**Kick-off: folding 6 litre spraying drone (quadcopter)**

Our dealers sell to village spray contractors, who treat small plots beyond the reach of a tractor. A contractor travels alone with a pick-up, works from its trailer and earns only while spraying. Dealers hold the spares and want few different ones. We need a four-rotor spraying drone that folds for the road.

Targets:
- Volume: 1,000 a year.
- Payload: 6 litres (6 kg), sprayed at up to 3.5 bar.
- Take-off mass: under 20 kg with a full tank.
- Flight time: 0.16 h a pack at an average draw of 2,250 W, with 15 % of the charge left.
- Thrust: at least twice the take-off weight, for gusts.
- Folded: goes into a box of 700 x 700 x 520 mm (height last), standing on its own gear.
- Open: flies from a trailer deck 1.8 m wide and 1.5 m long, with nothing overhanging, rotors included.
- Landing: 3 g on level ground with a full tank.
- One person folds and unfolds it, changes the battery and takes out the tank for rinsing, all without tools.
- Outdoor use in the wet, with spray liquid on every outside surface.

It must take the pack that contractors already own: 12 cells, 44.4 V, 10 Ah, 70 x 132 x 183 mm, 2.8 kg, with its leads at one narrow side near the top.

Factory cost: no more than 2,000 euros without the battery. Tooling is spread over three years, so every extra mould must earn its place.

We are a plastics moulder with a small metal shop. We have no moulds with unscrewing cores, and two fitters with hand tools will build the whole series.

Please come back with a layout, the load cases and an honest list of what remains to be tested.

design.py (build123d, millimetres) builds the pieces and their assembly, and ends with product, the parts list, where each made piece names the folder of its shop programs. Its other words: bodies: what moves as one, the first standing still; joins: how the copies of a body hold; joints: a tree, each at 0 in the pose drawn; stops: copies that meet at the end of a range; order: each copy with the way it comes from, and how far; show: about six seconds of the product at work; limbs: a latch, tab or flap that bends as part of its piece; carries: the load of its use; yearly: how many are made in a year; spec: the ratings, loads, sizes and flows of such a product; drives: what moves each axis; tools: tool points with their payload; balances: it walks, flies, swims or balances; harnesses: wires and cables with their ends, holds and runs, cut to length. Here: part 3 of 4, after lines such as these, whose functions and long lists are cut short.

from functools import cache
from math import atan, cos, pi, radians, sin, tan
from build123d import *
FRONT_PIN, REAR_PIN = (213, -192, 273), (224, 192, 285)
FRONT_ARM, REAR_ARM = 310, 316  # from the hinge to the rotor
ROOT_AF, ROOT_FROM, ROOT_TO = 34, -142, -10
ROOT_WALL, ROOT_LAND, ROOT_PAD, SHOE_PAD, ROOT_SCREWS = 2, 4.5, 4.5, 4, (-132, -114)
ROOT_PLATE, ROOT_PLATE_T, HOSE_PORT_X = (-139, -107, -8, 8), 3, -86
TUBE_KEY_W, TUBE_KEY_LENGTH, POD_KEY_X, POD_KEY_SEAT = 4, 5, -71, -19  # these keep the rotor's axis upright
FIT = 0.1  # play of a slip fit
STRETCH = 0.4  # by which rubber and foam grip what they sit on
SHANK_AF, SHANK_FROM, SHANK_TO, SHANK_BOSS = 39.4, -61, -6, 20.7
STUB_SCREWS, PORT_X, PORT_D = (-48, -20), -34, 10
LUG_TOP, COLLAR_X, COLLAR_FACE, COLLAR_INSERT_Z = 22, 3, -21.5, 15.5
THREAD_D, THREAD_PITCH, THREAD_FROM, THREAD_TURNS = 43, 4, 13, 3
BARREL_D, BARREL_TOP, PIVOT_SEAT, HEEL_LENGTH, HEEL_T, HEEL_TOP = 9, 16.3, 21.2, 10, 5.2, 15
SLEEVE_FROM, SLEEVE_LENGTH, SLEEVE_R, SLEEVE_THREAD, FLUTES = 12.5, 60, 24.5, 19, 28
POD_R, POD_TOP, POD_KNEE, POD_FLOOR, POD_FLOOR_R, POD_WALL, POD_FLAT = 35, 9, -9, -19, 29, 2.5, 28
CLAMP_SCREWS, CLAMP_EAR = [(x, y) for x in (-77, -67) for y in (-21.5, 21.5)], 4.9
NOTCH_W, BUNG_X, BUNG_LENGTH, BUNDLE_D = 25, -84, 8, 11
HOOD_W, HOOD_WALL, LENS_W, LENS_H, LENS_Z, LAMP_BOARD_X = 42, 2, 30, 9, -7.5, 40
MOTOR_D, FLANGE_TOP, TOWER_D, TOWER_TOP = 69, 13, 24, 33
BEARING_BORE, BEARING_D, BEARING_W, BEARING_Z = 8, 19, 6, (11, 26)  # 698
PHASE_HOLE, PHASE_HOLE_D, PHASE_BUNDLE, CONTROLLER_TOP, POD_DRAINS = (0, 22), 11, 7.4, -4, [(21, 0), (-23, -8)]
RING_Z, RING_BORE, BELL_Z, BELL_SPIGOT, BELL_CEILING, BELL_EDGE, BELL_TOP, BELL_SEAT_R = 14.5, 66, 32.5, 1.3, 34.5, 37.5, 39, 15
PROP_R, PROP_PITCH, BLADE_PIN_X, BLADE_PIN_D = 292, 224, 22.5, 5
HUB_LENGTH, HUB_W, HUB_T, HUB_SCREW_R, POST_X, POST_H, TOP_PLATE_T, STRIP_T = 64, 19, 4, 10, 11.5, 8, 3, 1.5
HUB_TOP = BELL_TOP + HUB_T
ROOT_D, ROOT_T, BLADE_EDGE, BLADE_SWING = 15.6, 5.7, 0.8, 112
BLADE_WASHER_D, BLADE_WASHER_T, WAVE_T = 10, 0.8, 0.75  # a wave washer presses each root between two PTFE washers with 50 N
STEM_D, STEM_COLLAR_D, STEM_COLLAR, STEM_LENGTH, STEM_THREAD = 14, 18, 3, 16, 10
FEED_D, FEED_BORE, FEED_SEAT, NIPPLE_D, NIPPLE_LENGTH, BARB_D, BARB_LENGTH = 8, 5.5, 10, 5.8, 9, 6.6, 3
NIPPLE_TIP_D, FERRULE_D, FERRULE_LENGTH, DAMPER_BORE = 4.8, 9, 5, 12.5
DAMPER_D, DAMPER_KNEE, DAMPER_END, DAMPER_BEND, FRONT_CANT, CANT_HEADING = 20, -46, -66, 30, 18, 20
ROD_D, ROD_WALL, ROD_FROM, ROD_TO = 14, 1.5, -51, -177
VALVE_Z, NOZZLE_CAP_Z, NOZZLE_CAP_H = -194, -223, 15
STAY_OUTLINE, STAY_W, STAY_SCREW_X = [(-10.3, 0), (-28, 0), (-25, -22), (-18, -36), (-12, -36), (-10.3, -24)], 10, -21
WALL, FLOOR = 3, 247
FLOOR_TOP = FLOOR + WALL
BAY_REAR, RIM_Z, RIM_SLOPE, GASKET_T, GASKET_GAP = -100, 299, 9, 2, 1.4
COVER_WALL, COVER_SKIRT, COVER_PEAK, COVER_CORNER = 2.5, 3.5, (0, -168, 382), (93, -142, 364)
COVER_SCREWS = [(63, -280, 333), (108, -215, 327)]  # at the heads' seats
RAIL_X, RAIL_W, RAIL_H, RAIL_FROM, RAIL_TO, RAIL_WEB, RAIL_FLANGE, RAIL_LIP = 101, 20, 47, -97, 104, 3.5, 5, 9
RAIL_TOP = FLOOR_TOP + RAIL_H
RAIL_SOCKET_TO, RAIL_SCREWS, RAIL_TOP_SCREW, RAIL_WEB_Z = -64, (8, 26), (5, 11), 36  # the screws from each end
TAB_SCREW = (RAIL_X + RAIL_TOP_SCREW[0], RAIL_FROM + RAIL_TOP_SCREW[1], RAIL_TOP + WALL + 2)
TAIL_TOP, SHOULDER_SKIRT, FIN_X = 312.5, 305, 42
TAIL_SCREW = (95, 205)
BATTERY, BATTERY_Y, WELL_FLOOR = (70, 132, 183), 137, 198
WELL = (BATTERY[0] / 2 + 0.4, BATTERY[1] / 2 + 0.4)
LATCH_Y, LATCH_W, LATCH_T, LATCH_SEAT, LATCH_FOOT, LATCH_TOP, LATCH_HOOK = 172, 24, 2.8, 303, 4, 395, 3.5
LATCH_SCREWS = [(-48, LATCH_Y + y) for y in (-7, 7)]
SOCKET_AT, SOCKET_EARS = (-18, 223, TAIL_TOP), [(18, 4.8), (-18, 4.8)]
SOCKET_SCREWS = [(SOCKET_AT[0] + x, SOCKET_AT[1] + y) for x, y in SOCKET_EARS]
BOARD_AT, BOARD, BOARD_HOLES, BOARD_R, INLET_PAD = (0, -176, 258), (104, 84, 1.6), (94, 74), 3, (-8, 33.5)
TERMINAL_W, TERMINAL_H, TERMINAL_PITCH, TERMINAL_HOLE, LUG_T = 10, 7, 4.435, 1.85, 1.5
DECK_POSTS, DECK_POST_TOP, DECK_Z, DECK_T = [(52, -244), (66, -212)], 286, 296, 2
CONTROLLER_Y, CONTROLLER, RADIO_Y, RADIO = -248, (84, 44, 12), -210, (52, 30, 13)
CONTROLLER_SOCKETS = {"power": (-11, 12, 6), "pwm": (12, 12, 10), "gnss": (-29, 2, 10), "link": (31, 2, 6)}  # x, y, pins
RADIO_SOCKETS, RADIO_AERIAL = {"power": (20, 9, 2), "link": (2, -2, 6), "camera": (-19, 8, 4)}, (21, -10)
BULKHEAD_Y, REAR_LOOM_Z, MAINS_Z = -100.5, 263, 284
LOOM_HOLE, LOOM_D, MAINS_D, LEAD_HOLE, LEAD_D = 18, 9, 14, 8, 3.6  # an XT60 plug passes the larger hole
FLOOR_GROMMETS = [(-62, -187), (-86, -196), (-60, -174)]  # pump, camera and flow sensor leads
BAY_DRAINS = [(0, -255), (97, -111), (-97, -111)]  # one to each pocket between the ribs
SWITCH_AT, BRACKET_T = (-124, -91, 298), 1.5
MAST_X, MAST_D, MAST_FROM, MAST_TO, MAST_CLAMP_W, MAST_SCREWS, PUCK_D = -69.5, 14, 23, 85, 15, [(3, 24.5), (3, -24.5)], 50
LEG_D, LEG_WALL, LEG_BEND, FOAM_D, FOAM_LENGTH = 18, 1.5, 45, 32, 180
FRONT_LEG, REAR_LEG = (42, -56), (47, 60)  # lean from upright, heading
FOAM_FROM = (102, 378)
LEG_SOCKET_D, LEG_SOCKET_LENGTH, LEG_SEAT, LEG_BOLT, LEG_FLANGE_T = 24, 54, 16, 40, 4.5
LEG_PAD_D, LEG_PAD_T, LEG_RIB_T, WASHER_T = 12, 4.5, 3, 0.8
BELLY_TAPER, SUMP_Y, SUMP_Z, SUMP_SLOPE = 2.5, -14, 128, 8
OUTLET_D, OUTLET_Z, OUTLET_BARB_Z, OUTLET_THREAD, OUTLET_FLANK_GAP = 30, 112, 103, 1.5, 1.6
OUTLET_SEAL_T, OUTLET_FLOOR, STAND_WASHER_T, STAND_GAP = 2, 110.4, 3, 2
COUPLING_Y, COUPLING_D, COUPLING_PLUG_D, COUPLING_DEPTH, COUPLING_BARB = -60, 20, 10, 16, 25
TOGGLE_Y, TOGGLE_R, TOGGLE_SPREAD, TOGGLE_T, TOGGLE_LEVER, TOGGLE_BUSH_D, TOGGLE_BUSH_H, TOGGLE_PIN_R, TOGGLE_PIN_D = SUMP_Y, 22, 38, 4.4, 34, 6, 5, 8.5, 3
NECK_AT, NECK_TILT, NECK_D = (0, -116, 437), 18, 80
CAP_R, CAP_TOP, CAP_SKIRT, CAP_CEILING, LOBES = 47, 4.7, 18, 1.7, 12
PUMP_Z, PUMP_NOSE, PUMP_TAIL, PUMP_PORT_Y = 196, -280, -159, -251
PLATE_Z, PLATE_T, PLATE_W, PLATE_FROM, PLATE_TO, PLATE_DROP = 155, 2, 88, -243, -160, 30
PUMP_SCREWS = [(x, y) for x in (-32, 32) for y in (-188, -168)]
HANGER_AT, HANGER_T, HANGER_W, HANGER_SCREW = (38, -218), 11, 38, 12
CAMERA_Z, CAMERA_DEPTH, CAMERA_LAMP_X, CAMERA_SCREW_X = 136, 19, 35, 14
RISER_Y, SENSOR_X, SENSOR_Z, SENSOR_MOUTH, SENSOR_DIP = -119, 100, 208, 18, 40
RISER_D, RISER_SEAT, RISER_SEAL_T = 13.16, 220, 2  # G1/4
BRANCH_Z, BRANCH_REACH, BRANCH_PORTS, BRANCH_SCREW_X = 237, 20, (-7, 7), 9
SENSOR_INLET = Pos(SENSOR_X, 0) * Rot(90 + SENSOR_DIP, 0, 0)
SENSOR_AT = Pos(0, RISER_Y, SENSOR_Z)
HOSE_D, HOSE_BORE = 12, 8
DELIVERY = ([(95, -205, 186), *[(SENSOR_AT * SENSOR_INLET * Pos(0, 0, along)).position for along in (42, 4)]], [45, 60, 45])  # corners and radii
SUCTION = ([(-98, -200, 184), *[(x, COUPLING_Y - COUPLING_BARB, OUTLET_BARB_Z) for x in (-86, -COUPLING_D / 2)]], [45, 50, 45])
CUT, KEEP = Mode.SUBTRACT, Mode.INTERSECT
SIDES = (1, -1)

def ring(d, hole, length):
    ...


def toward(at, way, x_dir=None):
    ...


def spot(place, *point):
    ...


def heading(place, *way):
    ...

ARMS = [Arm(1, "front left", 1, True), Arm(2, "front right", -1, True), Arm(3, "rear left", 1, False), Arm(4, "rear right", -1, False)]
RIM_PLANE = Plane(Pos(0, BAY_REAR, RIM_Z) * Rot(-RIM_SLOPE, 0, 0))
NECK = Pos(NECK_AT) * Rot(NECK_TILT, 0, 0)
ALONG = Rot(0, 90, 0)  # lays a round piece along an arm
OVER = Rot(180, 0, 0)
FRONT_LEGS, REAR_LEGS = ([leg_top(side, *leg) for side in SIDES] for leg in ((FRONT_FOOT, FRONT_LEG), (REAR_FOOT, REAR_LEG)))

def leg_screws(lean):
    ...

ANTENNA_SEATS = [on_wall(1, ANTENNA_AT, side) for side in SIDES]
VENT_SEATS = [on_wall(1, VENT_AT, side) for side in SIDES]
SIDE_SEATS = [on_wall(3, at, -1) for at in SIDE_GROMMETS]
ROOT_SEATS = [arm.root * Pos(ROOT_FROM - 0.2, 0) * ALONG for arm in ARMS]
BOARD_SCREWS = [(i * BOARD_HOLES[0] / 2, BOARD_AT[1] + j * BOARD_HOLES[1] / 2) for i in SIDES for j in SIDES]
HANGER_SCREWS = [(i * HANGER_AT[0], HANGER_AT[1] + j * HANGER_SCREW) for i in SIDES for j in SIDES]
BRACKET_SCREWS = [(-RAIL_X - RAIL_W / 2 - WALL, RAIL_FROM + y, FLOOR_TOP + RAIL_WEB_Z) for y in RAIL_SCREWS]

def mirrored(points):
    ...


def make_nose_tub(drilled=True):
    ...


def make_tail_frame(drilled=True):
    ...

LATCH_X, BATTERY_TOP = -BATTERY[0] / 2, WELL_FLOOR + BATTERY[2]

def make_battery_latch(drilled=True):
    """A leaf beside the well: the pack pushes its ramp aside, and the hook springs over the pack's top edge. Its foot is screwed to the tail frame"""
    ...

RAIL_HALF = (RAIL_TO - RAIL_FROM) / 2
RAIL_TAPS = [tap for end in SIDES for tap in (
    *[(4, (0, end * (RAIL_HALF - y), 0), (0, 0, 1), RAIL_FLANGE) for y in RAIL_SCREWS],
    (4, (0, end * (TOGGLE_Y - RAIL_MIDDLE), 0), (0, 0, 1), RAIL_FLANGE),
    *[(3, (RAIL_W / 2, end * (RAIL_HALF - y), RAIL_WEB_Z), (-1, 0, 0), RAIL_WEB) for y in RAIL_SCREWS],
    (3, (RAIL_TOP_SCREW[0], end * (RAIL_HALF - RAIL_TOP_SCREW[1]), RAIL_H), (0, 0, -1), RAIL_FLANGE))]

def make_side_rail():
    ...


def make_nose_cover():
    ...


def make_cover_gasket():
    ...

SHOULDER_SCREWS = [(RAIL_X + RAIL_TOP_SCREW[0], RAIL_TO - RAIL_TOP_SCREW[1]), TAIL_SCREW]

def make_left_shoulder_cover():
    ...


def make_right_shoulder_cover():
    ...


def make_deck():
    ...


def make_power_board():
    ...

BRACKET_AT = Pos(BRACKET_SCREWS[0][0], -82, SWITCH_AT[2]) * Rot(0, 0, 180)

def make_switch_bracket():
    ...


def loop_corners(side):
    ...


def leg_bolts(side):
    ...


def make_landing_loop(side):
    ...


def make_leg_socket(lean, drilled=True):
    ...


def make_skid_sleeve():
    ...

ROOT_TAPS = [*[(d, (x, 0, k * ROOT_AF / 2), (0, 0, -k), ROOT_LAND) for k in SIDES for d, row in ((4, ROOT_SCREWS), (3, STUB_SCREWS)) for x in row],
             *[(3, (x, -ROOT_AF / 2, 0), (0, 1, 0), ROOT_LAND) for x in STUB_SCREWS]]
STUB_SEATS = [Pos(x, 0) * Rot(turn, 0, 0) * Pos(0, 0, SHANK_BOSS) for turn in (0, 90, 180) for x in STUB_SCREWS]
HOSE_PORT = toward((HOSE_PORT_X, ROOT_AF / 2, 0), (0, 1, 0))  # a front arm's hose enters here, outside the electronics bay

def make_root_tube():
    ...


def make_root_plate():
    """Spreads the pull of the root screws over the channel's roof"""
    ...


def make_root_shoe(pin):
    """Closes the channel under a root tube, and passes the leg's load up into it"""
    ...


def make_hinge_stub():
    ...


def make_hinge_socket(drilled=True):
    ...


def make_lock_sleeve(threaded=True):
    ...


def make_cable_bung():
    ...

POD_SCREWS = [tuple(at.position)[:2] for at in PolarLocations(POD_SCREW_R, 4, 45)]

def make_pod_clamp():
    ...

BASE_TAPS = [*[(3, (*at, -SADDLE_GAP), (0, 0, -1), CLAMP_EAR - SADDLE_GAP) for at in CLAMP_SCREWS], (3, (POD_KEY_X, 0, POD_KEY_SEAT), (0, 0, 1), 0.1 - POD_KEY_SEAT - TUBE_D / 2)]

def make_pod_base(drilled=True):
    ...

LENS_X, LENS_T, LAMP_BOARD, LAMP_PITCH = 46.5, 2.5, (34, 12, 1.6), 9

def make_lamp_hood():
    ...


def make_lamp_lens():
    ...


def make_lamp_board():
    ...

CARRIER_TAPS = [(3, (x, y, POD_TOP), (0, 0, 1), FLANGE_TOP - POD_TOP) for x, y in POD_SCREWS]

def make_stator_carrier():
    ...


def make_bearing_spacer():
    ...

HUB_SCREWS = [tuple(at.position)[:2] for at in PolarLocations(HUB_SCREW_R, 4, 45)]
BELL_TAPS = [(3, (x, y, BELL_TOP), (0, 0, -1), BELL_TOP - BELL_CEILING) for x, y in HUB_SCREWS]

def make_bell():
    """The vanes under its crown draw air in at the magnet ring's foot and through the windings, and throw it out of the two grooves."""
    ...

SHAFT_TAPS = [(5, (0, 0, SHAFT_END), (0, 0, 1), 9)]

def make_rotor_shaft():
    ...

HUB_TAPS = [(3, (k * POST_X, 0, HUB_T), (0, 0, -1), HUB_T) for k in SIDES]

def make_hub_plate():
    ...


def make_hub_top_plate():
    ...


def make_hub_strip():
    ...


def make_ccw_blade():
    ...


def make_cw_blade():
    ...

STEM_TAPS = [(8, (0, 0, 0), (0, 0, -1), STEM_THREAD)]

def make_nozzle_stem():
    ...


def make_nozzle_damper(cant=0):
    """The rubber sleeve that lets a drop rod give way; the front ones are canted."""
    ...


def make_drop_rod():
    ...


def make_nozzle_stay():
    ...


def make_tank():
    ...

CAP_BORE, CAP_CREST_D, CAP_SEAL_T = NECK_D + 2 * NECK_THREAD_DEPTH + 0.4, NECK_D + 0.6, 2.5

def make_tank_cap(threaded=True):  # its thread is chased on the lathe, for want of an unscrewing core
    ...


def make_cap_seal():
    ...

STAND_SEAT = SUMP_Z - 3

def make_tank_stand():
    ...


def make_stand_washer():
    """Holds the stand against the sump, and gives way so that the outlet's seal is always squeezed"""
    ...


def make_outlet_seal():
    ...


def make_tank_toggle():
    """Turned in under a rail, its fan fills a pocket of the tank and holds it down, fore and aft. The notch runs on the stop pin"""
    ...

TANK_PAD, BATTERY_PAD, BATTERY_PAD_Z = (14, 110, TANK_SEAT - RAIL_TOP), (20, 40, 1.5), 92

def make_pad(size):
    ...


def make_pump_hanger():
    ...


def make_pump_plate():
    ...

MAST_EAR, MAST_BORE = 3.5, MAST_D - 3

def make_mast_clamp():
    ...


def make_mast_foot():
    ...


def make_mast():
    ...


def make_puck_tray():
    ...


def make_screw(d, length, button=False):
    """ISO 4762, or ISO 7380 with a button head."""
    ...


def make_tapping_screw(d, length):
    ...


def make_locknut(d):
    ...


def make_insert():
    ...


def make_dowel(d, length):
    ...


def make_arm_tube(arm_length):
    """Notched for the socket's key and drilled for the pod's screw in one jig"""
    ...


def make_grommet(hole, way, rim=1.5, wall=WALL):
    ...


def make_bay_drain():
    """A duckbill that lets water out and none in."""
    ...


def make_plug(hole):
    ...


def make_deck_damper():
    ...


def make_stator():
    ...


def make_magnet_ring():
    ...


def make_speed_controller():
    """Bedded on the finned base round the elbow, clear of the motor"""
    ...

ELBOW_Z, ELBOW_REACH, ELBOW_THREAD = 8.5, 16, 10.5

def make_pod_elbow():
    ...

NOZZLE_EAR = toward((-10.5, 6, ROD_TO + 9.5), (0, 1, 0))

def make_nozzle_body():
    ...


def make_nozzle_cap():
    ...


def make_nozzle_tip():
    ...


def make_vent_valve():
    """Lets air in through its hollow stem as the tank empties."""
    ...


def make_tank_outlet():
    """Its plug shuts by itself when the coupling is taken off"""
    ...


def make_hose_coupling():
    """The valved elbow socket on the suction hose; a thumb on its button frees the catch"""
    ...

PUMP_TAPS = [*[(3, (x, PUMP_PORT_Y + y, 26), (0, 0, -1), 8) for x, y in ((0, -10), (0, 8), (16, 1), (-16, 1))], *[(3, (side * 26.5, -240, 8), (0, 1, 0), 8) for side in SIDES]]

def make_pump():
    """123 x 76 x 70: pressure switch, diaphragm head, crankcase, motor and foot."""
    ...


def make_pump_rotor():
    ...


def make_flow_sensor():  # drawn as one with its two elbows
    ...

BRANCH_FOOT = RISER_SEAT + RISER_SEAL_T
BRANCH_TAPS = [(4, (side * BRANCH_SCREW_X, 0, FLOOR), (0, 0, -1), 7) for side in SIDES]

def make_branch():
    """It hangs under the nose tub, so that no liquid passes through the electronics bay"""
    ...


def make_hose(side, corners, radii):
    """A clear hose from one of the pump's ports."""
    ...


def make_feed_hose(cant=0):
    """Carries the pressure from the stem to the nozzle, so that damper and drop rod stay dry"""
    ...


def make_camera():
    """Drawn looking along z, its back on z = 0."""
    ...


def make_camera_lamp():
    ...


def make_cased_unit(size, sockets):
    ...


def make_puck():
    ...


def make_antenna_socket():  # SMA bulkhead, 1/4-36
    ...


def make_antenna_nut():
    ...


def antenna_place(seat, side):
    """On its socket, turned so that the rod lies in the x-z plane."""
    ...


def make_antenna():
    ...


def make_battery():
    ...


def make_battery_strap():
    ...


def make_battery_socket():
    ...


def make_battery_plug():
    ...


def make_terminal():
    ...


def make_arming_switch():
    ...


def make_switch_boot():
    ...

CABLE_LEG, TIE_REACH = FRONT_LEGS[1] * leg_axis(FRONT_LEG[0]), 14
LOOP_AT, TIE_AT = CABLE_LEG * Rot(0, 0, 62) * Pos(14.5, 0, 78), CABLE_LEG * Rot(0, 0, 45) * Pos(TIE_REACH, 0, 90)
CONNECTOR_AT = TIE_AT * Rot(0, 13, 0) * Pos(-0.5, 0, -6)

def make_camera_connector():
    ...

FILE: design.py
def make_cable_tie():
    with BuildPart() as tie:
        for grow, mode in ((1, Mode.ADD), (0, CUT)):
            with BuildSketch():
                small, large, apart = 4.4 + grow, LEG_D / 2 + grow, TIE_REACH
                x = (large - small) / apart
                y = (1 - x * x) ** 0.5
                Circle(small)
                with Locations((-apart, 0)):
                    Circle(large)
                Polygon((small * x, small * y), (large * x - apart, large * y), (large * x - apart, -large * y), (small * x, -small * y), align=None)
            extrude(amount=3.6, mode=mode)
    return tie.part


# ======== Places of the fastenings
def up(x, y, z):
    return Pos(x, y, z)


def down(x, y, z):
    return Pos(x, y, z) * OVER


LEGS = [(FRONT_LEGS[0], FRONT_LEG[0]), (REAR_LEGS[0], REAR_LEG[0]), (FRONT_LEGS[1], FRONT_LEG[0]), (REAR_LEGS[1], REAR_LEG[0])]
CAMERA_AT = Pos(0, PLATE_FROM, CAMERA_Z) * Rot(90, 0, 0)
MAST_AT = ARMS[1].root * Pos(MAST_X, 0)
INSERTS = [*[up(x, y, z - WALL) for x, y, z in mirrored(COVER_SCREWS)], *[up(*at, BOARD_AT[2]) for at in BOARD_SCREWS], *[up(*at, DECK_POST_TOP) for at in mirrored(DECK_POSTS)],
           *[up(*at, TAIL_TOP) for at in mirrored([TAIL_SCREW])], *[up(*at, SOCKET_AT[2]) for at in SOCKET_SCREWS], *[up(*at, LATCH_SEAT) for at in LATCH_SCREWS]]
LOOM_GROMMETS = [*ROOT_SEATS[:2], *[toward((side * RAIL_X, BULKHEAD_Y, REAR_LOOM_Z), (0, 1, 0)) for side in SIDES]]
SUPPLY_GROMMET = toward((-RAIL_X, BULKHEAD_Y, MAINS_Z), (0, 1, 0))
LEAD_GROMMETS = [*[down(*at, FLOOR) for at in FLOOR_GROMMETS], *SIDE_SEATS]
FACING_OUT = Rot(90, 90, 0)  # on a pod: x across, y up, z outward
LEG_FIXINGS = [leg * Pos(*at) for leg, lean in LEGS for at in leg_screws(lean)]
TOGGLES = [down(side * RAIL_X, TOGGLE_Y, FLOOR_TOP) for side in SIDES]
COUPLING_AT = Pos(0, COUPLING_Y, OUTLET_BARB_Z)
PUMP_HEAD_SCREWS = [Pos(0, 0, PUMP_Z) * toward(at, -Vector(way)) for _, at, way, _ in PUMP_TAPS]
TERMINALS = [up(x, BOARD_AT[1] + y, BOARD_AT[2] + BOARD[2]) for x, y in mirrored([INLET_PAD])]
BATTERY_PADS = [Pos(0, BATTERY_Y, WELL_FLOOR) * Rot(0, 0, 90 * k) * Pos(WELL[k % 2], 0) * Rot(0, 0.6, 0) * Pos(0, 0, BATTERY_PAD_Z) * Rot(0, -90, 0) for k in range(4)]


def skid_sleeves(side):
    _, front, rear, _ = loop_corners(side)
    return [toward(front + (rear - front).normalized() * along, rear - front) for along in FOAM_FROM]


if __name__ == "__main__":
    def each(piece, places):
        return [place * piece for place in places]

    def per_arm(piece, frame, *places):
        return [getattr(arm, frame) * place * piece for arm in ARMS for place in places or [Pos()]]

    inner_ring, outer_ring = ring(11.5, BEARING_BORE, BEARING_W), ring(BEARING_D, 11.9, BEARING_W)
    top_plate_z = HUB_TOP + POST_H
    assembly = Compound(children=[
        Pos() * make_nose_tub(),  # Nose tub-1
        Pos() * make_tail_frame(),  # Tail frame-1
        *each(make_side_rail(), [Pos(side * RAIL_X, RAIL_FROM + RAIL_HALF, FLOOR_TOP) * Rot(0, 0, 90 - 90 * side) for side in SIDES]),  # Side rail
        *each(make_screw(4, 8, True), [down(side * RAIL_X, y, FLOOR) for side in SIDES for end in RAIL_SCREWS for y in (RAIL_FROM + end, RAIL_TO - end)]),  # Rail screw
        *each(make_insert(), INSERTS),  # Insert
        *each(make_grommet(LOOM_HOLE, LOOM_D, 1), LOOM_GROMMETS),  # Harness grommet
        *each(make_grommet(LOOM_HOLE, BUNDLE_D, 1), ROOT_SEATS[2:]),  # Tail grommet
        *each(make_grommet(LEAD_HOLE, LEAD_D - STRETCH, 0.8), LEAD_GROMMETS),  # Lead grommet
        SUPPLY_GROMMET * make_grommet(LOOM_HOLE, MAINS_D, 1),  # Supply grommet-1
        *each(make_grommet(4, 1.5, 0.7), VENT_SEATS),  # Bay vent
        *each(make_bay_drain(), [down(*at, FLOOR) for at in BAY_DRAINS]),  # Bay drain
        RIM_PLANE.offset(-GASKET_T).location * make_cover_gasket(),  # Cover gasket-1
        Pos() * make_nose_cover(),  # Nose cover-1
        Pos() * make_left_shoulder_cover(),  # Left shoulder cover-1
        Pos() * make_right_shoulder_cover(),  # Right shoulder cover-1
        *each(make_screw(3, 8), [up(*at) for at in mirrored(COVER_SCREWS) + mirrored([(*TAIL_SCREW, TAIL_TOP + COVER_WALL)])]),  # Cover screw
        *each(make_screw(3, 10, True), [up(*at) for at in mirrored([TAB_SCREW])]),  # Tab screw
        *each(make_screw(3, 22), [up(*at, TAIL_TOP + COVER_WALL) for at in mirrored(SHOULDER_SCREWS[:1])]),  # Shoulder screw

        Pos() * make_landing_loop(1),  # Left landing loop-1
        Pos() * make_landing_loop(-1),  # Right landing loop-1
        *each(make_skid_sleeve(), skid_sleeves(1) + skid_sleeves(-1)),  # Skid sleeve
        *each(make_leg_socket(FRONT_LEG[0]), FRONT_LEGS),  # Front leg socket
        *each(make_leg_socket(REAR_LEG[0]), REAR_LEGS),  # Rear leg socket
        *each(make_screw(3, 30), [bolt * Pos(0, 0, LEG_SOCKET_D / 2 + 0.2) for side in SIDES for bolt in leg_bolts(side)]),  # Leg bolt
        *each(make_locknut(3), [bolt * down(0, 0, -LEG_SOCKET_D / 2 - 0.2) for side in SIDES for bolt in leg_bolts(side)]),  # Leg bolt nut

        *each(make_screw(4, 18, True), [at * up(0, 0, LEG_PAD_T + WASHER_T) for at in LEG_FIXINGS]),  # Leg screw
        *each(ring(9, 4.3, WASHER_T), [at * face for face in (up(0, 0, LEG_PAD_T), down(0, 0, -LEG_FLANGE_T)) for at in LEG_FIXINGS]),  # Leg washer
        *each(make_locknut(4), [at * down(0, 0, -LEG_FLANGE_T - WASHER_T) for at in LEG_FIXINGS]),  # Leg screw nut

        *per_arm(make_root_tube(), "stub"),  # Root tube
        *each(make_grommet(PORT_D, 8, 1, ROOT_WALL), [arm.stub * HOSE_PORT for arm in ARMS[:2]]),  # Hose grommet
        *each(make_plug(PORT_D), [arm.stub * HOSE_PORT for arm in ARMS[2:]]),  # Root plug
        *per_arm(make_root_plate(), "root", up(0, 0, ROOT_AF / 2 + ROOT_PAD)),  # Root plate
        *per_arm(make_screw(4, 12, True), "root", *[up(x, 0, ROOT_AF / 2 + ROOT_PAD + ROOT_PLATE_T) for x in ROOT_SCREWS]),  # Root screw
        *per_arm(make_screw(4, 8, True), "root", *[down(x, 0, -ROOT_AF / 2 - SHOE_PAD) for x in ROOT_SCREWS]),  # Shoe screw
        *each(make_root_shoe(FRONT_PIN), [arm.root for arm in ARMS[:2]]),  # Front root shoe
        *each(make_root_shoe(REAR_PIN), [arm.root for arm in ARMS[2:]]),  # Rear root shoe
        *per_arm(make_hinge_stub(), "stub"),  # Hinge stub
        *per_arm(make_screw(3, 8, True), "stub", *STUB_SEATS),  # Stub screw
        *per_arm(make_insert(), "stub", *[toward((COLLAR_X, COLLAR_FACE, k * COLLAR_INSERT_Z), (0, -1, 0)) for k in SIDES]),  # Stub insert
        *per_arm(make_plug(PORT_D), "root", up(PORT_X, 0, SHANK_AF / 2), down(PORT_X, 0, -SHANK_AF / 2)),  # Port plug
        *per_arm(make_screw(4, 50), "pin", up(0, 0, PIVOT_SEAT + 0.8)),  # Pivot bolt
        *per_arm(ring(9, 4.3, 0.8), "pin", up(0, 0, PIVOT_SEAT)),  # Pivot washer
        *per_arm(ring(9, 4.3, 0.8), "pin", up(0, 0, BARREL_TOP), down(0, 0, -BARREL_TOP)),  # Friction washer
        *per_arm(make_locknut(4), "pin", down(0, 0, -PIVOT_SEAT)),  # Pivot nut
        *per_arm(make_hinge_socket(), "socket"),  # Hinge socket
        *each(make_arm_tube(FRONT_ARM), [arm.socket for arm in ARMS[:2]]),  # Front arm tube
        *each(make_arm_tube(REAR_ARM), [arm.socket for arm in ARMS[2:]]),  # Rear arm tube
        *each(make_lock_sleeve(), [arm.boom * Pos(SLEEVE_FROM + arm.sleeve_out, 0) * ALONG for arm in ARMS]),  # Lock sleeve
        *per_arm(make_cable_bung(), "pod", Pos(BUNG_X, 0) * ALONG),  # Cable bung

        *per_arm(make_pod_base(), "pod"),  # Pod base
        *per_arm(make_pod_clamp(), "pod"),  # Pod clamp
        *per_arm(make_screw(3, 10), "pod", *[up(*at, CLAMP_EAR) for at in CLAMP_SCREWS]),  # Clamp screw
        *per_arm(make_screw(3, 6, True), "pod", down(POD_KEY_X, 0, POD_KEY_SEAT)),  # Pod locating screw
        *per_arm(make_lamp_hood(), "pod"),  # Lamp hood
        *per_arm(make_lamp_lens(), "pod", Pos(LENS_X, 0, LENS_Z) * FACING_OUT),  # Lamp lens
        *per_arm(make_lamp_board(), "pod", Pos(LAMP_BOARD_X, 0, LENS_Z) * FACING_OUT),  # Lamp board
        *per_arm(make_speed_controller(), "pod"),  # Speed controller
        *per_arm(make_stator_carrier(), "pod"),  # Stator carrier
        *per_arm(make_grommet(PHASE_HOLE_D, PHASE_BUNDLE, 0.8, FLANGE_TOP - POD_TOP), "pod", up(*PHASE_HOLE, FLANGE_TOP)),  # Phase grommet
        *per_arm(make_screw(3, 8), "pod", *[down(*at, POD_TOP - 4) for at in POD_SCREWS]),  # Motor screw
        *per_arm(make_stator(), "pod"),  # Motor stator
        *per_arm(outer_ring, "pod", *[up(0, 0, z) for z in BEARING_Z]),  # Bearing outer ring
        *per_arm(inner_ring, "hub", *[up(0, 0, z) for z in BEARING_Z]),  # Bearing inner ring
        *per_arm(make_bearing_spacer(), "hub", up(0, 0, BEARING_Z[0] + BEARING_W)),  # Bearing spacer
        *per_arm(make_magnet_ring(), "hub"),  # Motor rotor
        *per_arm(make_bell(), "hub"),  # Bell
        *per_arm(make_rotor_shaft(), "hub"),  # Rotor shaft
        *per_arm(ring(10, BEARING_BORE + FIT, BELL_CEILING - BEARING_Z[1] - BEARING_W), "hub", up(0, 0, BEARING_Z[1] + BEARING_W)),  # Shaft spacer
        *per_arm(ring(10, 5.3, 1), "hub", down(0, 0, BEARING_Z[0])),  # Retainer washer
        *per_arm(make_screw(5, 8, True), "hub", down(0, 0, BEARING_Z[0] - 1)),  # Retainer screw, thread lock

        *per_arm(make_hub_plate(), "hub", up(0, 0, BELL_TOP)),  # Hub plate
        *per_arm(make_screw(3, 8, True), "hub", *[up(*at, HUB_TOP) for at in HUB_SCREWS]),  # Hub screw, thread lock
        *each(make_dowel(BLADE_PIN_D, 14), [pin * Pos(0, 0, POST_H + TOP_PLATE_T - 14) for arm in ARMS for pin in arm.pins]),  # Blade pin
        *each(ring(BLADE_WASHER_D, 5.3, BLADE_WASHER_T), [at for arm in ARMS for pin, blade in zip(arm.pins, arm.blades) for at in (pin, blade * Pos(0, 0, ROOT_T / 2))]),  # Blade washer
        *each(ring(BLADE_WASHER_D, 5.3, WAVE_T), [pin * Pos(0, 0, POST_H - WAVE_T) for arm in ARMS for pin in arm.pins]),  # Blade wave washer
        *each(make_cw_blade(), [blade for arm in ARMS if arm.hand > 0 for blade in arm.blades]),  # CW propeller blade
        *each(make_ccw_blade(), [blade for arm in ARMS if arm.hand < 0 for blade in arm.blades]),  # CCW propeller blade
        *per_arm(ring(6, 3.2, POST_H), "hub", *[up(k * POST_X, 0, HUB_TOP) for k in SIDES]),  # Hub post
        *per_arm(make_hub_top_plate(), "hub", up(0, 0, top_plate_z)),  # Hub top plate
        *per_arm(make_hub_strip(), "hub", up(0, 0, top_plate_z + TOP_PLATE_T)),  # Hub strip
        *per_arm(make_screw(3, 16), "hub", *[up(k * POST_X, 0, top_plate_z + TOP_PLATE_T + STRIP_T) for k in SIDES]),  # Strip screw

        *per_arm(make_pod_elbow(), "pod", up(0, 0, POD_FLOOR + POD_WALL)),  # Pod elbow
        *per_arm(make_nozzle_stem(), "pod", up(0, 0, POD_FLOOR)),  # Nozzle stem
        *per_arm(make_nozzle_stay(), "pod", up(0, 0, POD_FLOOR)),  # Nozzle stay
        *per_arm(make_tapping_screw(2.9, 9.5), "pod", up(STAY_SCREW_X, 0, POD_FLOOR + POD_WALL)),  # Stay screw
        *each(make_nozzle_damper(FRONT_CANT), [arm.damper for arm in ARMS[:2]]),  # Front nozzle damper
        *each(make_nozzle_damper(), [arm.damper for arm in ARMS[2:]]),  # Rear nozzle damper
        *per_arm(make_drop_rod(), "drop", up(0, 0, ROD_TO)),  # Drop rod
        *each(make_feed_hose(FRONT_CANT), [arm.damper for arm in ARMS[:2]]),  # Front feed hose
        *each(make_feed_hose(), [arm.damper for arm in ARMS[2:]]),  # Rear feed hose
        *per_arm(ring(FERRULE_D, FEED_D - STRETCH, FERRULE_LENGTH), "pod", down(0, 0, POD_FLOOR - STEM_LENGTH)),  # Feed ferrule
        *per_arm(make_nozzle_body(), "nozzle"),  # Nozzle body
        *per_arm(make_screw(3, 12), "nozzle", NOZZLE_EAR),  # Nozzle screw
        *per_arm(make_nozzle_tip(), "tip", up(0, 0, NOZZLE_CAP_Z)),  # Nozzle tip
        *per_arm(make_nozzle_cap(), "nozzle", up(0, 0, NOZZLE_CAP_Z)),  # Nozzle cap

        Pos() * make_tank(),  # Tank-1
        NECK * make_tank_cap(),  # Tank cap-1
        NECK * Pos(0, 0, CAP_CEILING - CAP_SEAL_T) * make_cap_seal(),  # Cap seal-1
        NECK * make_vent_valve(),  # Vent valve-1
        Pos() * make_tank_stand(),  # Tank stand-1
        Pos(0, SUMP_Y) * make_tank_outlet(),  # Tank outlet-1
        Pos(0, SUMP_Y, OUTLET_FLOOR) * make_outlet_seal(),  # Outlet seal-1
        Pos(0, SUMP_Y, STAND_SEAT - (STAND_GAP + STAND_WASHER_T) / 2) * make_stand_washer(),  # Stand washer-1
        COUPLING_AT * make_hose_coupling(),  # Hose coupling-1
        *each(make_tank_toggle(), [Pos(side * RAIL_X, TOGGLE_Y, FLOOR_TOP - TOGGLE_T / 2) * Rot(0, 90 - 90 * side, 0) for side in SIDES]),  # Tank toggle
        *each(ring(TOGGLE_BUSH_D, 4.2, TOGGLE_BUSH_H), TOGGLES),  # Toggle bush
        *each(ring(12, 6.4, WAVE_T), [at * up(0, 0, TOGGLE_BUSH_H - WAVE_T) for at in TOGGLES]),  # Toggle wave washer
        *each(ring(12, 4.3, 1), [at * up(0, 0, TOGGLE_BUSH_H) for at in TOGGLES]),  # Toggle washer
        *each(make_screw(4, 10, True), [at * up(0, 0, TOGGLE_BUSH_H + 1) for at in TOGGLES]),  # Toggle screw, thread lock
        *each(make_dowel(TOGGLE_PIN_D, 8), [at * up(0, TOGGLE_PIN_R, -4) for at in TOGGLES]),  # Toggle stop pin
        *each(make_pad(TANK_PAD), [up(side * (RAIL_X - 2), -5, RAIL_TOP) for side in SIDES]),  # Tank pad
        *each(make_pump_hanger(), [Pos(side * HANGER_AT[0], HANGER_AT[1], PLATE_Z) * Rot(0, 0, 90 - 90 * side) for side in SIDES]),  # Pump hanger
        *each(make_tapping_screw(3.5, 13), [up(*at, FLOOR_TOP) for at in HANGER_SCREWS] + [down(*at, PLATE_Z - PLATE_T) for at in HANGER_SCREWS]),  # Hanger screw
        Pos(0, PLATE_FROM, PLATE_Z) * make_pump_plate(),  # Pump plate-1
        Pos(0, 0, PUMP_Z) * make_pump(),  # Pump-1
        toward((0, PUMP_TAIL, PUMP_Z), (0, -1, 0)) * make_pump_rotor(),  # Pump rotor-1
        toward((0, PUMP_NOSE - 2.5, PUMP_Z + 4), (0, -1, 0)) * make_screw(3, 6, True),  # Pressure screw-1
        *each(make_screw(3, 6, True), PUMP_HEAD_SCREWS),  # Pump head screw
        *each(make_screw(3, 14), [down(*at, PLATE_Z - PLATE_T) for at in PUMP_SCREWS]),  # Pump screw
        *each(make_locknut(3), [up(*at, PLATE_Z + 3) for at in PUMP_SCREWS]),  # Pump nut
        SENSOR_AT * make_flow_sensor(),  # Flow sensor-1
        SENSOR_AT * SENSOR_INLET * Pos(0, 0, SENSOR_MOUTH - 4) * ring(19, HOSE_D, 4),  # Sensor collet-1
        Pos(0, RISER_Y) * make_branch(),  # Hose branch-1
        Pos(0, RISER_Y, RISER_SEAT) * ring(20.6, 13.7, RISER_SEAL_T),  # Branch seal-1
        *each(make_screw(4, 8, True), [up(side * BRANCH_SCREW_X, RISER_Y, FLOOR_TOP) for side in SIDES]),  # Branch screw
        Pos() * make_hose(1, *DELIVERY),  # Delivery hose-1
        Pos() * make_hose(-1, *SUCTION),  # Suction hose-1

        Pos(0, BATTERY_Y, WELL_FLOOR) * make_battery(),  # Battery-1
        Pos(0, BATTERY_Y, WELL_FLOOR + BATTERY[2] - 1) * make_battery_strap(),  # Battery strap-1
        *each(make_pad(BATTERY_PAD), BATTERY_PADS),  # Battery pad
        Pos() * make_battery_latch(),  # Battery latch-1
        *each(make_screw(3, 8, True), [up(*at, LATCH_SEAT + LATCH_FOOT) for at in LATCH_SCREWS]),  # Latch screw
        Pos(SOCKET_AT) * make_battery_socket(),  # Battery socket-1
        Pos(SOCKET_AT) * make_battery_plug(),  # Battery plug-1
        *each(make_screw(3, 8), [up(*at, SOCKET_AT[2] + 3) for at in SOCKET_SCREWS]),  # Socket screw
        Pos(BOARD_AT) * make_power_board(),  # Power board-1
        *each(make_screw(3, 6, True), [up(*at, BOARD_AT[2] + BOARD[2]) for at in BOARD_SCREWS]),  # Board screw
        *each(make_terminal(), TERMINALS),  # Supply terminal
        *each(make_screw(5, 8, True), [at * up(0, 0, TERMINAL_H + LUG_T) for at in TERMINALS]),  # Terminal screw
        *each(make_deck_damper(), [up(*at, DECK_POST_TOP) for at in mirrored(DECK_POSTS)]),  # Deck damper
        Pos(0, 0, DECK_Z) * make_deck(),  # Deck-1
        *each(make_screw(3, 6, True), [up(*at, DECK_Z + DECK_T) for at in mirrored(DECK_POSTS)]),  # Deck screw, thread lock
        Pos(0, CONTROLLER_Y, DECK_Z + DECK_T) * make_cased_unit(CONTROLLER, CONTROLLER_SOCKETS),  # Flight controller-1
        Pos(0, RADIO_Y, DECK_Z + DECK_T) * make_cased_unit(RADIO, RADIO_SOCKETS),  # Radio-1
        *each(make_antenna_socket(), ANTENNA_SEATS),  # Antenna socket
        *each(make_antenna_nut(), ANTENNA_SEATS),  # Antenna nut
        *each(make_antenna(), [antenna_place(seat, side) for seat, side in zip(ANTENNA_SEATS, SIDES)]),  # Antenna
        MAST_AT * make_mast_foot(),  # Mast foot-1
        MAST_AT * OVER * make_mast_clamp(),  # Mast clamp-1
        *each(make_tapping_screw(2.9, 13), [MAST_AT * up(*at, MAST_EAR) for at in MAST_SCREWS]),  # Mast screw
        MAST_AT * Pos(0, 0, MAST_FROM) * make_mast(),  # Mast-1
        MAST_AT * Pos(0, 0, MAST_TO) * make_puck_tray(),  # Puck tray-1
        MAST_AT * Pos(0, 0, MAST_TO + COVER_WALL) * make_puck(),  # GNSS puck-1
        CAMERA_AT * make_camera(),  # Camera-1
        *each(make_camera_lamp(), [CAMERA_AT * up(side * CAMERA_LAMP_X, 1, CAMERA_DEPTH - 4) for side in SIDES]),  # Camera lamp
        *each(make_screw(3, 6, True), [CAMERA_AT * down(side * CAMERA_SCREW_X, 0, -PLATE_T) for side in SIDES]),  # Camera screw
        CONNECTOR_AT * make_camera_connector(),  # Camera connector-1
        TIE_AT * make_cable_tie(),  # Cable tie-1
        BRACKET_AT * make_switch_bracket(),  # Switch bracket-1
        *each(make_screw(3, 8, True), [toward((x - BRACKET_T, y, z), (-1, 0, 0)) for x, y, z in BRACKET_SCREWS]),  # Bracket screw
        Pos(SWITCH_AT) * make_arming_switch(),  # Arming switch-1
        Pos(SWITCH_AT) * make_switch_boot(),  # Switch boot-1
    ])


# ======== The product
def made(name, material, finish, **more):
    return {name: dict(folder=name.lower().replace(" ", "_"), material=material, finish=finish, **more)}


def bought(name, what, finish=None, material=None, grams=None, **more):
    return {name: {k: v for k, v in dict(bought=what, finish=finish, material=material, grams=grams, **more).items() if v is not None}}


def thread(male, d, pitch, start, end):
    return {"male": male, "d": d, "pitch": pitch, "from": list(start), "to": list(end)}


PITCH = {3: 0.5, 4: 0.7, 5: 0.8, 8: 1.25}


def threads(taps):
    return [thread(False, d, PITCH[d], at, Vector(at) + Vector(way) * depth) for d, at, way, depth in taps]


def copies(name, first, last=None):
    return [f"{name}-{n}" for n in range(first, (last or first) + 1)]


COUNT = {"Root screw": 2, "Shoe screw": 2, "Stub screw": 6, "Stub insert": 2, "Port plug": 2, "Friction washer": 2, "Clamp screw": 4, "Motor screw": 4, "Bearing outer ring": 2, "Bearing inner ring": 2,
         "Hub screw, thread lock": 4, "Blade pin": 2, "Blade washer": 4, "Blade wave washer": 2, "Hub post": 2, "Strip screw": 2}


def of(arm, *names):
    """The copies of these pieces on one arm."""
    special = {"Blade": copies("CW propeller blade" if arm.hand > 0 else "CCW propeller blade", *((1, 2) if arm.front else (3, 4))),
               **{short: copies(f"{'Front' if arm.front else 'Rear'} {name}", 2 - arm.number % 2)
                  for short, name in (("Damper", "nozzle damper"), ("Shoe", "root shoe"), ("Arm tube", "arm tube"), ("Feed hose", "feed hose"))}}
    return [c for name in names for c in special.get(name) or copies(name, (arm.number - 1) * COUNT.get(name, 1) + 1, arm.number * COUNT.get(name, 1))]


NYLON, BLACK, ORANGE, ANODISED, RUBBER, STAINLESS = "PA6-GF30", "black plastic", "#ff9208 plastic", "black anodised", "black rubber", "stainless steel"
MOTOR = "frameless brushless outrunner motor 6215, 180 KV, 44.4 V 60 A, sensorless"
PUMP, NOZZLE = "diaphragm pump with brushless motor and controller, 48 V 60 W, 5 l/min, 3.5 bar", "spray nozzle 110-015 with 8 mm push-in inlet, anti-drip valve, screen and bayonet cap"  # nozzle and flow sensor are ordered for at least 6 bar
SENSOR, EYE, PACK = "turbine flow sensor 5 V with elbows, 12 mm push-in to G1/4", "FPV camera with two lamps, 12 V 3 W", "lithium polymer battery 12S 44.4 V 10 Ah with protection, thermistor and strap"
FEED_HOSE = "polyurethane hose 8 x 5.5, 10 bar, 152 long"
pieces = {
    **made("Nose tub", NYLON, BLACK),
    **made("Tail frame", NYLON, BLACK),
    **made("Side rail", "aluminium 6063-T6", ANODISED, threads=threads(RAIL_TAPS)),
    **made("Cover gasket", "foam", "black foam"),  # closed-cell EPDM, squeezed 30%
    **made("Nose cover", "ASA", ORANGE),
    **made("Left shoulder cover", "ASA", ORANGE),
    **made("Right shoulder cover", "ASA", ORANGE),
    **made("Left landing loop", "aluminium 6063-T6", ANODISED),
    **made("Right landing loop", "aluminium 6063-T6", ANODISED),
    **made("Skid sleeve", "foam", "black foam"),
    **made("Front leg socket", NYLON, BLACK),
    **made("Rear leg socket", NYLON, BLACK),
    **made("Root tube", "aluminium 6061-T6", ANODISED, threads=threads(ROOT_TAPS)),
    **made("Root plate", "aluminium 6061-T6", "aluminium"),
    **made("Front root shoe", NYLON, BLACK),
    **made("Rear root shoe", NYLON, BLACK),
    **made("Hinge stub", NYLON, BLACK),
    **made("Hinge socket", NYLON, BLACK),
    **made("Lock sleeve", NYLON, BLACK, threads=[thread(False, THREAD_D, THREAD_PITCH, (0, 0, 0), (0, 0, SLEEVE_THREAD))]),
    **made("Cable bung", "rubber EPDM", RUBBER),
    **made("Pod base", "aluminium A380", "black paint", threads=threads(BASE_TAPS)),
    **made("Pod clamp", "aluminium A380", "black paint"),
    **made("Lamp hood", "PC", BLACK),
    **made("Lamp lens", "PC", "clear"),
    **made("Lamp board", "FR4", "white"),
    **made("Stator carrier", "aluminium 6061-T6", ANODISED, threads=threads(CARRIER_TAPS)),
    **made("Bearing spacer", "aluminium 6061-T6", "aluminium"),
    **made("Bell", "aluminium 6061-T6", ANODISED, threads=threads(BELL_TAPS)),
    **made("Rotor shaft", "stainless steel 303", STAINLESS, threads=threads(SHAFT_TAPS)),
    **made("Hub plate", "aluminium 6061-T6", ANODISED, threads=threads(HUB_TAPS)),
    **made("Hub top plate", "aluminium 6061-T6", ANODISED),
    **made("Hub strip", "aluminium 6061-T6", ANODISED),
    **made("CW propeller blade", NYLON, "#4a4c50 plastic"),
    **made("CCW propeller blade", NYLON, "#4a4c50 plastic"),
    **made("Nozzle stem", "aluminium 6061-T6", ANODISED, threads=threads(STEM_TAPS)),
    **made("Nozzle stay", NYLON, "#c9c7ba plastic"),
    **made("Front nozzle damper", "rubber EPDM", RUBBER),
    **made("Rear nozzle damper", "rubber EPDM", RUBBER),
    **made("Drop rod", "aluminium 6063-T6", ANODISED),
    **made("Tank", "HDPE", "white plastic"),
    **made("Tank cap", "PP", "#2b2f38 plastic"),
    **made("Cap seal", "foam", "black foam"),  # closed-cell polyethylene, squeezed 32%
    **made("Tank stand", "PP", BLACK),
    **made("Tank pad", "rubber EPDM", RUBBER),
    **made("Tank toggle", NYLON, BLACK),
    **made("Outlet seal", "rubber EPDM", RUBBER),  # squeezed 20%
    **made("Stand washer", "foam", "black foam"),  # closed-cell polyethylene, squeezed 33%
    **made("Battery latch", NYLON, BLACK),
    **made("Battery pad", "foam", "black foam"),  # soft closed-cell polyethylene, 35 kPa at 25%, squeezed 0.15: they stop the pack rattling, the latch holds it
    **made("Pump hanger", NYLON, BLACK),
    **made("Pump plate", "aluminium 5052-H32", ANODISED),
    **made("Power board", "FR4", "green"),
    **made("Deck", "aluminium 5052-H32", ANODISED),
    **made("Mast foot", NYLON, BLACK),
    **made("Mast clamp", NYLON, BLACK),
    **made("Mast", "aluminium 6063-T6", ANODISED),
    **made("Puck tray", NYLON, BLACK),
    **made("Switch bracket", "aluminium 5052-H32", "aluminium"),

    # Screws that end in aluminium are set with medium thread lock, except those through the covers; through bolts have locknuts.
    **{name: {"bought": size, "finish": STAINLESS, "material": "stainless steel 304"} for size, names in {
        "ISO4762 M3x8": ["Cover screw", "Motor screw", "Socket screw"], "ISO4762 M3x10": ["Clamp screw"], "ISO4762 M3x14": ["Pump screw"], "ISO4762 M3x16": ["Strip screw"],
        "ISO4762 M3x12": ["Nozzle screw"], "ISO4762 M3x22": ["Shoulder screw"], "ISO4762 M3x30": ["Leg bolt"], "ISO4762 M4x50": ["Pivot bolt"],
        "ISO7380 M3x6": ["Board screw", "Deck screw, thread lock", "Camera screw", "Pressure screw", "Pump head screw", "Pod locating screw"],
        "ISO7380 M3x8": ["Stub screw", "Hub screw, thread lock", "Bracket screw", "Latch screw"], "ISO7380 M3x10": ["Tab screw"],
        "ISO7380 M4x8": ["Shoe screw", "Rail screw", "Branch screw"], "ISO7380 M4x10": ["Toggle screw, thread lock"], "ISO7380 M4x12": ["Root screw"], "ISO7380 M4x18": ["Leg screw"],
        "ISO7380 M5x8": ["Retainer screw, thread lock", "Terminal screw"], "ISO2338 3x8": ["Toggle stop pin"],
        "TAPPING 2.9x9.5": ["Stay screw"], "TAPPING 2.9x13": ["Mast screw"], "TAPPING 3.5x13": ["Hanger screw"],
        "ISO10511 M3": ["Leg bolt nut", "Pump nut"], "ISO10511 M4": ["Leg screw nut", "Pivot nut"], "ISO7089 M4": ["Pivot washer", "Leg washer"], "ISO7089 M5": ["Retainer washer"], "ISO2338 5x14": ["Blade pin"]}.items() for name in names},
    **bought("Insert", "INSERT M3x4"),
    **bought("Stub insert", "INSERT M3x4"),
    **bought("Friction washer", "NYLON M4"),
    **bought("Bearing outer ring", "BEARING 698"),
    **bought("Bearing inner ring", "BEARING 698"),
    **bought("Blade washer", "ptfe washer M5, 5.3 x 10 x 0.8", "white plastic", "PTFE", 0.1),
    **bought("Blade wave washer", "wave spring washer 5.3 x 10, free height 1.4, 70 N/mm", STAINLESS, "stainless spring steel 301", 0.1, flexible=True),
    **bought("Toggle wave washer", "wave spring washer 6.4 x 12, free height 1.3, 50 N/mm", STAINLESS, "stainless spring steel 301", 0.1, flexible=True),
    **bought("Shaft spacer", "spacer sleeve 8.1 x 10 x 2.5", STAINLESS, "stainless steel 304", 0.5),
    **bought("Hub post", "aluminium spacer 3.2 x 6 x 8", ANODISED, "aluminium", 0.4),
    **bought("Toggle bush", "spacer sleeve 4.2 x 6 x 5", STAINLESS, "stainless steel 304", 0.5),
    **bought("Toggle washer", "large washer 4.3 x 12 x 1", STAINLESS, "stainless steel 304", 0.8),
    **bought("Front arm tube", "roll-wrapped carbon fibre tube 30 x 27, 262 long", "#1b1b1d plastic", "carbon fibre", 55),
    **bought("Rear arm tube", "roll-wrapped carbon fibre tube 30 x 27, 268 long", "#1b1b1d plastic", "carbon fibre", 56),
    # The split grommets close round their leads once the plugs are through; silicone fills the gaps between the wires.
    **bought("Harness grommet", "split rubber grommet for an 18 mm hole, 18 x 9, 3 mm panel", RUBBER, "rubber EPDM", 1.6),
    **bought("Tail grommet", "split rubber grommet for an 18 mm hole, 18 x 11, 3 mm panel", RUBBER, "rubber EPDM", 1.4),
    **bought("Supply grommet", "split rubber grommet for an 18 mm hole, 18 x 14, 3 mm panel", RUBBER, "rubber EPDM", 1),
    **bought("Hose grommet", "rubber grommet for a 10 mm hole, 10 x 8, 2 mm panel", RUBBER, "rubber EPDM", 0.4),
    **bought("Phase grommet", "silicone grommet for an 11 mm hole, 11 x 7.4, 4 mm panel", RUBBER, "silicone", 0.4),
    **bought("Lead grommet", "sealing rubber grommet for an 8 mm hole, 8 x 3.2, 3 mm panel", RUBBER, "rubber EPDM", 0.5),
    **bought("Port plug", "hole plug for a 10 mm hole", RUBBER, "rubber EPDM", 0.4),
    **bought("Root plug", "hole plug for a 10 mm hole", RUBBER, "rubber EPDM", 0.4),
    **bought("Bay drain", "snap-in duckbill drain for an 8 mm hole", RUBBER, "rubber EPDM", 0.4),
    **bought("Bay vent", "snap-in membrane vent for a 4 mm hole", RUBBER, "TPE", 0.1),
    **bought("Vent valve", "duckbill air inlet valve for a 2.5 mm hole", "white rubber", "silicone", 0.2),
    **bought("Motor stator", MOTOR, "copper", "copper on silicon steel", 205),
    **bought("Motor rotor", MOTOR, "black paint", "steel with neodymium magnets", 80),
    **bought("Speed controller", "potted speed controller 12S 80 A with 5 V lamp output", BLACK, "epoxy", 60),
    **bought("Pod elbow", "push-in elbow M8 with thread sealant, 6 mm tube, swivelling, 10 bar", "nickel", "brass", 10, threads=[thread(True, 8, 1.25, (0, 0, 0), (0, 0, -ELBOW_THREAD))]),
    **bought("Nozzle body", NOZZLE, BLACK, "PP", 22, threads=[thread(False, 3, 0.5, spot(NOZZLE_EAR, 0, 0, -6.5), spot(NOZZLE_EAR, 0, 0, -12))]),
    **bought("Nozzle tip", NOZZLE, "#10b070 plastic", "acetal (POM)", 1),
    **bought("Nozzle cap", NOZZLE, "#10b070 plastic", "PP", 5),
    **bought("Tank outlet", "tank outlet cap 33 x 4 with 50 mesh strainer and self-sealing coupling plug", BLACK, "PP", 20),
    **bought("Hose coupling", "self-sealing quick coupling, elbow socket with thumb catch, EPDM seals and 8 mm barb", BLACK, "PP", 14),
    **bought("Feed ferrule", "crimp ferrule for 8 mm hose", STAINLESS, "stainless steel 304", 0.7),

    **bought("Pump", PUMP, BLACK, NYLON, 330, threads=[thread(False, 3, 0.5, (0, PUMP_NOSE - 2.5, 4), (0, PUMP_NOSE + 6, 4)), *threads(PUMP_TAPS)]),
    **bought("Pump rotor", PUMP, ANODISED, "aluminium", 58),
    **bought("Flow sensor", SENSOR, BLACK, "acetal (POM)", 45, threads=[thread(True, RISER_D, 1.337, (0, 0, RISER_SEAT - SENSOR_Z), (0, 0, RISER_SEAT - SENSOR_Z + 10))]),
    **bought("Sensor collet", SENSOR, "blue plastic", "acetal (POM)", 1),
    **bought("Hose branch", "push-in manifold, swivelling G1/4 female to four 6 mm tubes, two M4 inserts, 6 bar", BLACK, "PBT-GF30", 26,
             threads=[thread(False, RISER_D, 1.337, (0, 0, BRANCH_FOOT), (0, 0, BRANCH_FOOT + 10)), *threads(BRANCH_TAPS)]),
    **bought("Branch seal", "bonded sealing washer G1/4 with FKM lip", STAINLESS, "stainless steel 304", 2.5),
    **bought("Delivery hose", "clear polyurethane hose 12 x 8, 10 bar, 180 long", "clear", "TPU", 13, tube=HOSE_D),
    **bought("Suction hose", "clear polyurethane hose 12 x 8, 10 bar, 295 long", "clear", "TPU", 24, tube=HOSE_D),
    **bought("Front feed hose", FEED_HOSE, BLACK, "TPU", 5, tube=FEED_D),
    **bought("Rear feed hose", FEED_HOSE, BLACK, "TPU", 5, tube=FEED_D),
    **bought("Battery", PACK, "#eeeef8 plastic", "ABS", 2800),
    **bought("Battery strap", PACK, "light grey plastic", "TPE", 8),
    **bought("Battery socket", "anti-spark panel socket QS8, 110 A", BLACK, "PA6", 22),
    **bought("Battery plug", "anti-spark angled cable plug QS8, 110 A", BLACK, "PA6", 22),
    **bought("Supply terminal", "soldered screw terminal M5, 85 A", "tin", "brass", 4, threads=[thread(False, 5, 0.8, (0, 0, TERMINAL_H), (0, 0, 0))]),
    **bought("Deck damper", "rubber buffer mount 10 x 10 M3, stud 5 mm and tapped hole", RUBBER, "steel and NR", 2, threads=[thread(True, 3, 0.5, (0, 0, 0), (0, 0, -5)), thread(False, 3, 0.5, (0, 0, 10), (0, 0, 5))]),
    **bought("Flight controller", "flight controller Pixhawk 4, 5 V 2.5 W", "light grey plastic", "ABS", 33),
    **bought("Radio", "2.4 GHz control and video receiver, 12 V 2 W", BLACK, "ABS", 20),
    **bought("GNSS puck", "GNSS receiver with compass, 50 mm, 5 V", "#25272c plastic", "ASA", 32),
    **bought("Antenna socket", "SMA bulkhead socket", "gold", "brass", 3, threads=[thread(True, 6.35, 0.706, (0, 0, -1), (0, 0, 8))]),
    **bought("Antenna nut", "panel nut 1/4-36", "gold", "brass", 0.5, threads=[thread(False, 6.35, 0.706, (0, 0, 0), (0, 0, 2))]),
    **bought("Antenna", "2.4 GHz rod antenna with knuckle, SMA", BLACK, "ASA", 12, threads=[thread(False, 6.35, 0.706, (0, 0, 3), (0, 0, 8))]),
    **bought("Camera", EYE, BLACK, "ASA", 60, threads=[thread(False, 3, 0.5, (x, 0, 0), (x, 0, 6)) for x in (-CAMERA_SCREW_X, CAMERA_SCREW_X)]),
    **bought("Camera lamp", EYE, "white plastic", "PC", 1),
    **bought("Camera connector", "sealed in-line connector pair M8, 4 pins", BLACK, "PA6", 12),
    **bought("Cable tie", "cable tie 3.6 x 100", BLACK, "PA6", 0.4, flexible=True),
    **bought("Arming switch", "sealed miniature toggle switch M6, IP67, 28 V 3 A, with potted lead", "nickel", "brass", 5, threads=[thread(True, 6, 0.75, (0, 0, -1), (0, 0, 5))]),
    **bought("Switch boot", "sealing boot with nut M6x0.75", RUBBER, "brass", 1.5, threads=[thread(False, 6, 0.75, (0, 0, 0), (0, 0, 6))]),
}

bodies = {"body": ["Nose tub-1"], "tank cap": ["Tank cap-1", "Cap seal-1", "Vent valve-1"], "pump rotor": ["Pump rotor-1"]}
joints = [
    {"name": "tank cap", "type": "screw", "on": "body", "moves": "tank cap", "at": NECK_AT, "axis": heading(NECK, 0, 0, 1), "pitch": THREAD_PITCH, "range": [0, 900], "comes_out": True},
    {"name": "pump shaft", "type": "hinge", "on": "body", "moves": "pump rotor", "at": [0, PUMP_TAIL - 25, PUMP_Z], "axis": [0, 1, 0]},
]
drives = [{"joint": "pump shaft", "by": ["Pump-1", "Pump rotor-1"], "rated": 0.13, "peak": 0.3, "speed": 21000}]
stops = []
for n, name, side in ((1, "left toggle", 1), (2, "right toggle", -1)):  # a quarter turn frees the tank
    bodies[name] = [f"Tank toggle-{n}"]
    joints.append({"name": name, "type": "hinge", "on": "body", "moves": name, "at": [side * RAIL_X, TOGGLE_Y, FLOOR_TOP - TOGGLE_T / 2], "axis": [0, 0, -side], "range": [0, 90],
                   "holds_by": [f"Toggle wave washer-{n}", f"Tank toggle-{n}"]})
    stops += [{"joint": name, "at": end, "between": [f"Tank toggle-{n}", f"Toggle stop pin-{n}"]} for end in (0, 90)]
LATCH_ROOT = LATCH_SEAT + LATCH_FOOT + 2
limbs = [{"name": "battery latch", "of": "Battery latch-1", "box": [[LATCH_X - 7, LATCH_Y - LATCH_W, LATCH_ROOT], [LATCH_X + 7, LATCH_Y + LATCH_W, LATCH_TOP + 1]],
          "at": [LATCH_X - LATCH_T / 2, LATCH_Y, LATCH_ROOT], "axis": [0, -1, 0], "range": [0, 3.2]}]
joins = [
    *[[insert, "Nose tub-1" if k < 12 else "Tail frame-1", "press"] for k, insert in enumerate(copies("Insert", 1, len(INSERTS)))],  # all inserts are knurled and heat-set
    *[[grommet, "Nose tub-1", "snap"] for grommet in copies("Harness grommet", 1, 4) + copies("Lead grommet", 1, 5) + ["Supply grommet-1"]],
    *[join for n in (1, 2) for join in ([f"Tail grommet-{n}", "Tail frame-1", "snap"], [f"Hose grommet-{n}", f"Root tube-{n}", "snap"], [f"Root plug-{n}", f"Root tube-{n + 2}", "press"])],
    *[[vent, "Nose tub-1", "snap"] for vent in copies("Bay vent", 1, 2) + copies("Bay drain", 1, 3)],
    *[[sleeve, "Left landing loop-1" if k < 2 else "Right landing loop-1", "press"] for k, sleeve in enumerate(copies("Skid sleeve", 1, 4))],
    *[join for n in (1, 2) for join in ([f"Tank pad-{n}", f"Side rail-{n}", "glue"], ["Tank-1", f"Tank pad-{n}", "rests"], [f"Toggle stop pin-{n}", f"Side rail-{n}", "press"])],
    *[[pad, "Tail frame-1", "glue"] for pad in copies("Battery pad", 1, 4)],
    *[[terminal, "Power board-1", "solder"] for terminal in copies("Supply terminal", 1, 2)],
    ["Cover gasket-1", "Nose cover-1", "glue"],
    ["Battery-1", "Tail frame-1", "rests"], ["Battery-1", "Battery latch-1", "snap"],
    ["Battery plug-1", "Battery socket-1", "press"],  # its sprung contacts hold it and a hand pulls it
    ["Cap seal-1", "Tank cap-1", "press"], ["Vent valve-1", "Tank cap-1", "snap"],
    ["Delivery hose-1", "Flow sensor-1", "press"],  # a push-in collet and O-ring
    ["Delivery hose-1", "Pump-1", "press"], ["Suction hose-1", "Pump-1", "press"], ["Suction hose-1", "Hose coupling-1", "press"], ["Hose coupling-1", "Tank outlet-1", "snap"],
    ["Flight controller-1", "Deck-1", "glue"], ["Radio-1", "Deck-1", "glue"], ["GNSS puck-1", "Puck tray-1", "glue"],  # adhesive foam tape
    ["Mast foot-1", "Root tube-2", "clamp"], ["Mast clamp-1", "Root tube-2", "clamp"], ["Mast-1", "Mast foot-1", "glue"], ["Puck tray-1", "Mast-1", "glue"],
    ["Cable tie-1", "Right landing loop-1", "tie"], ["Cable tie-1", "Camera connector-1", "tie"],
]
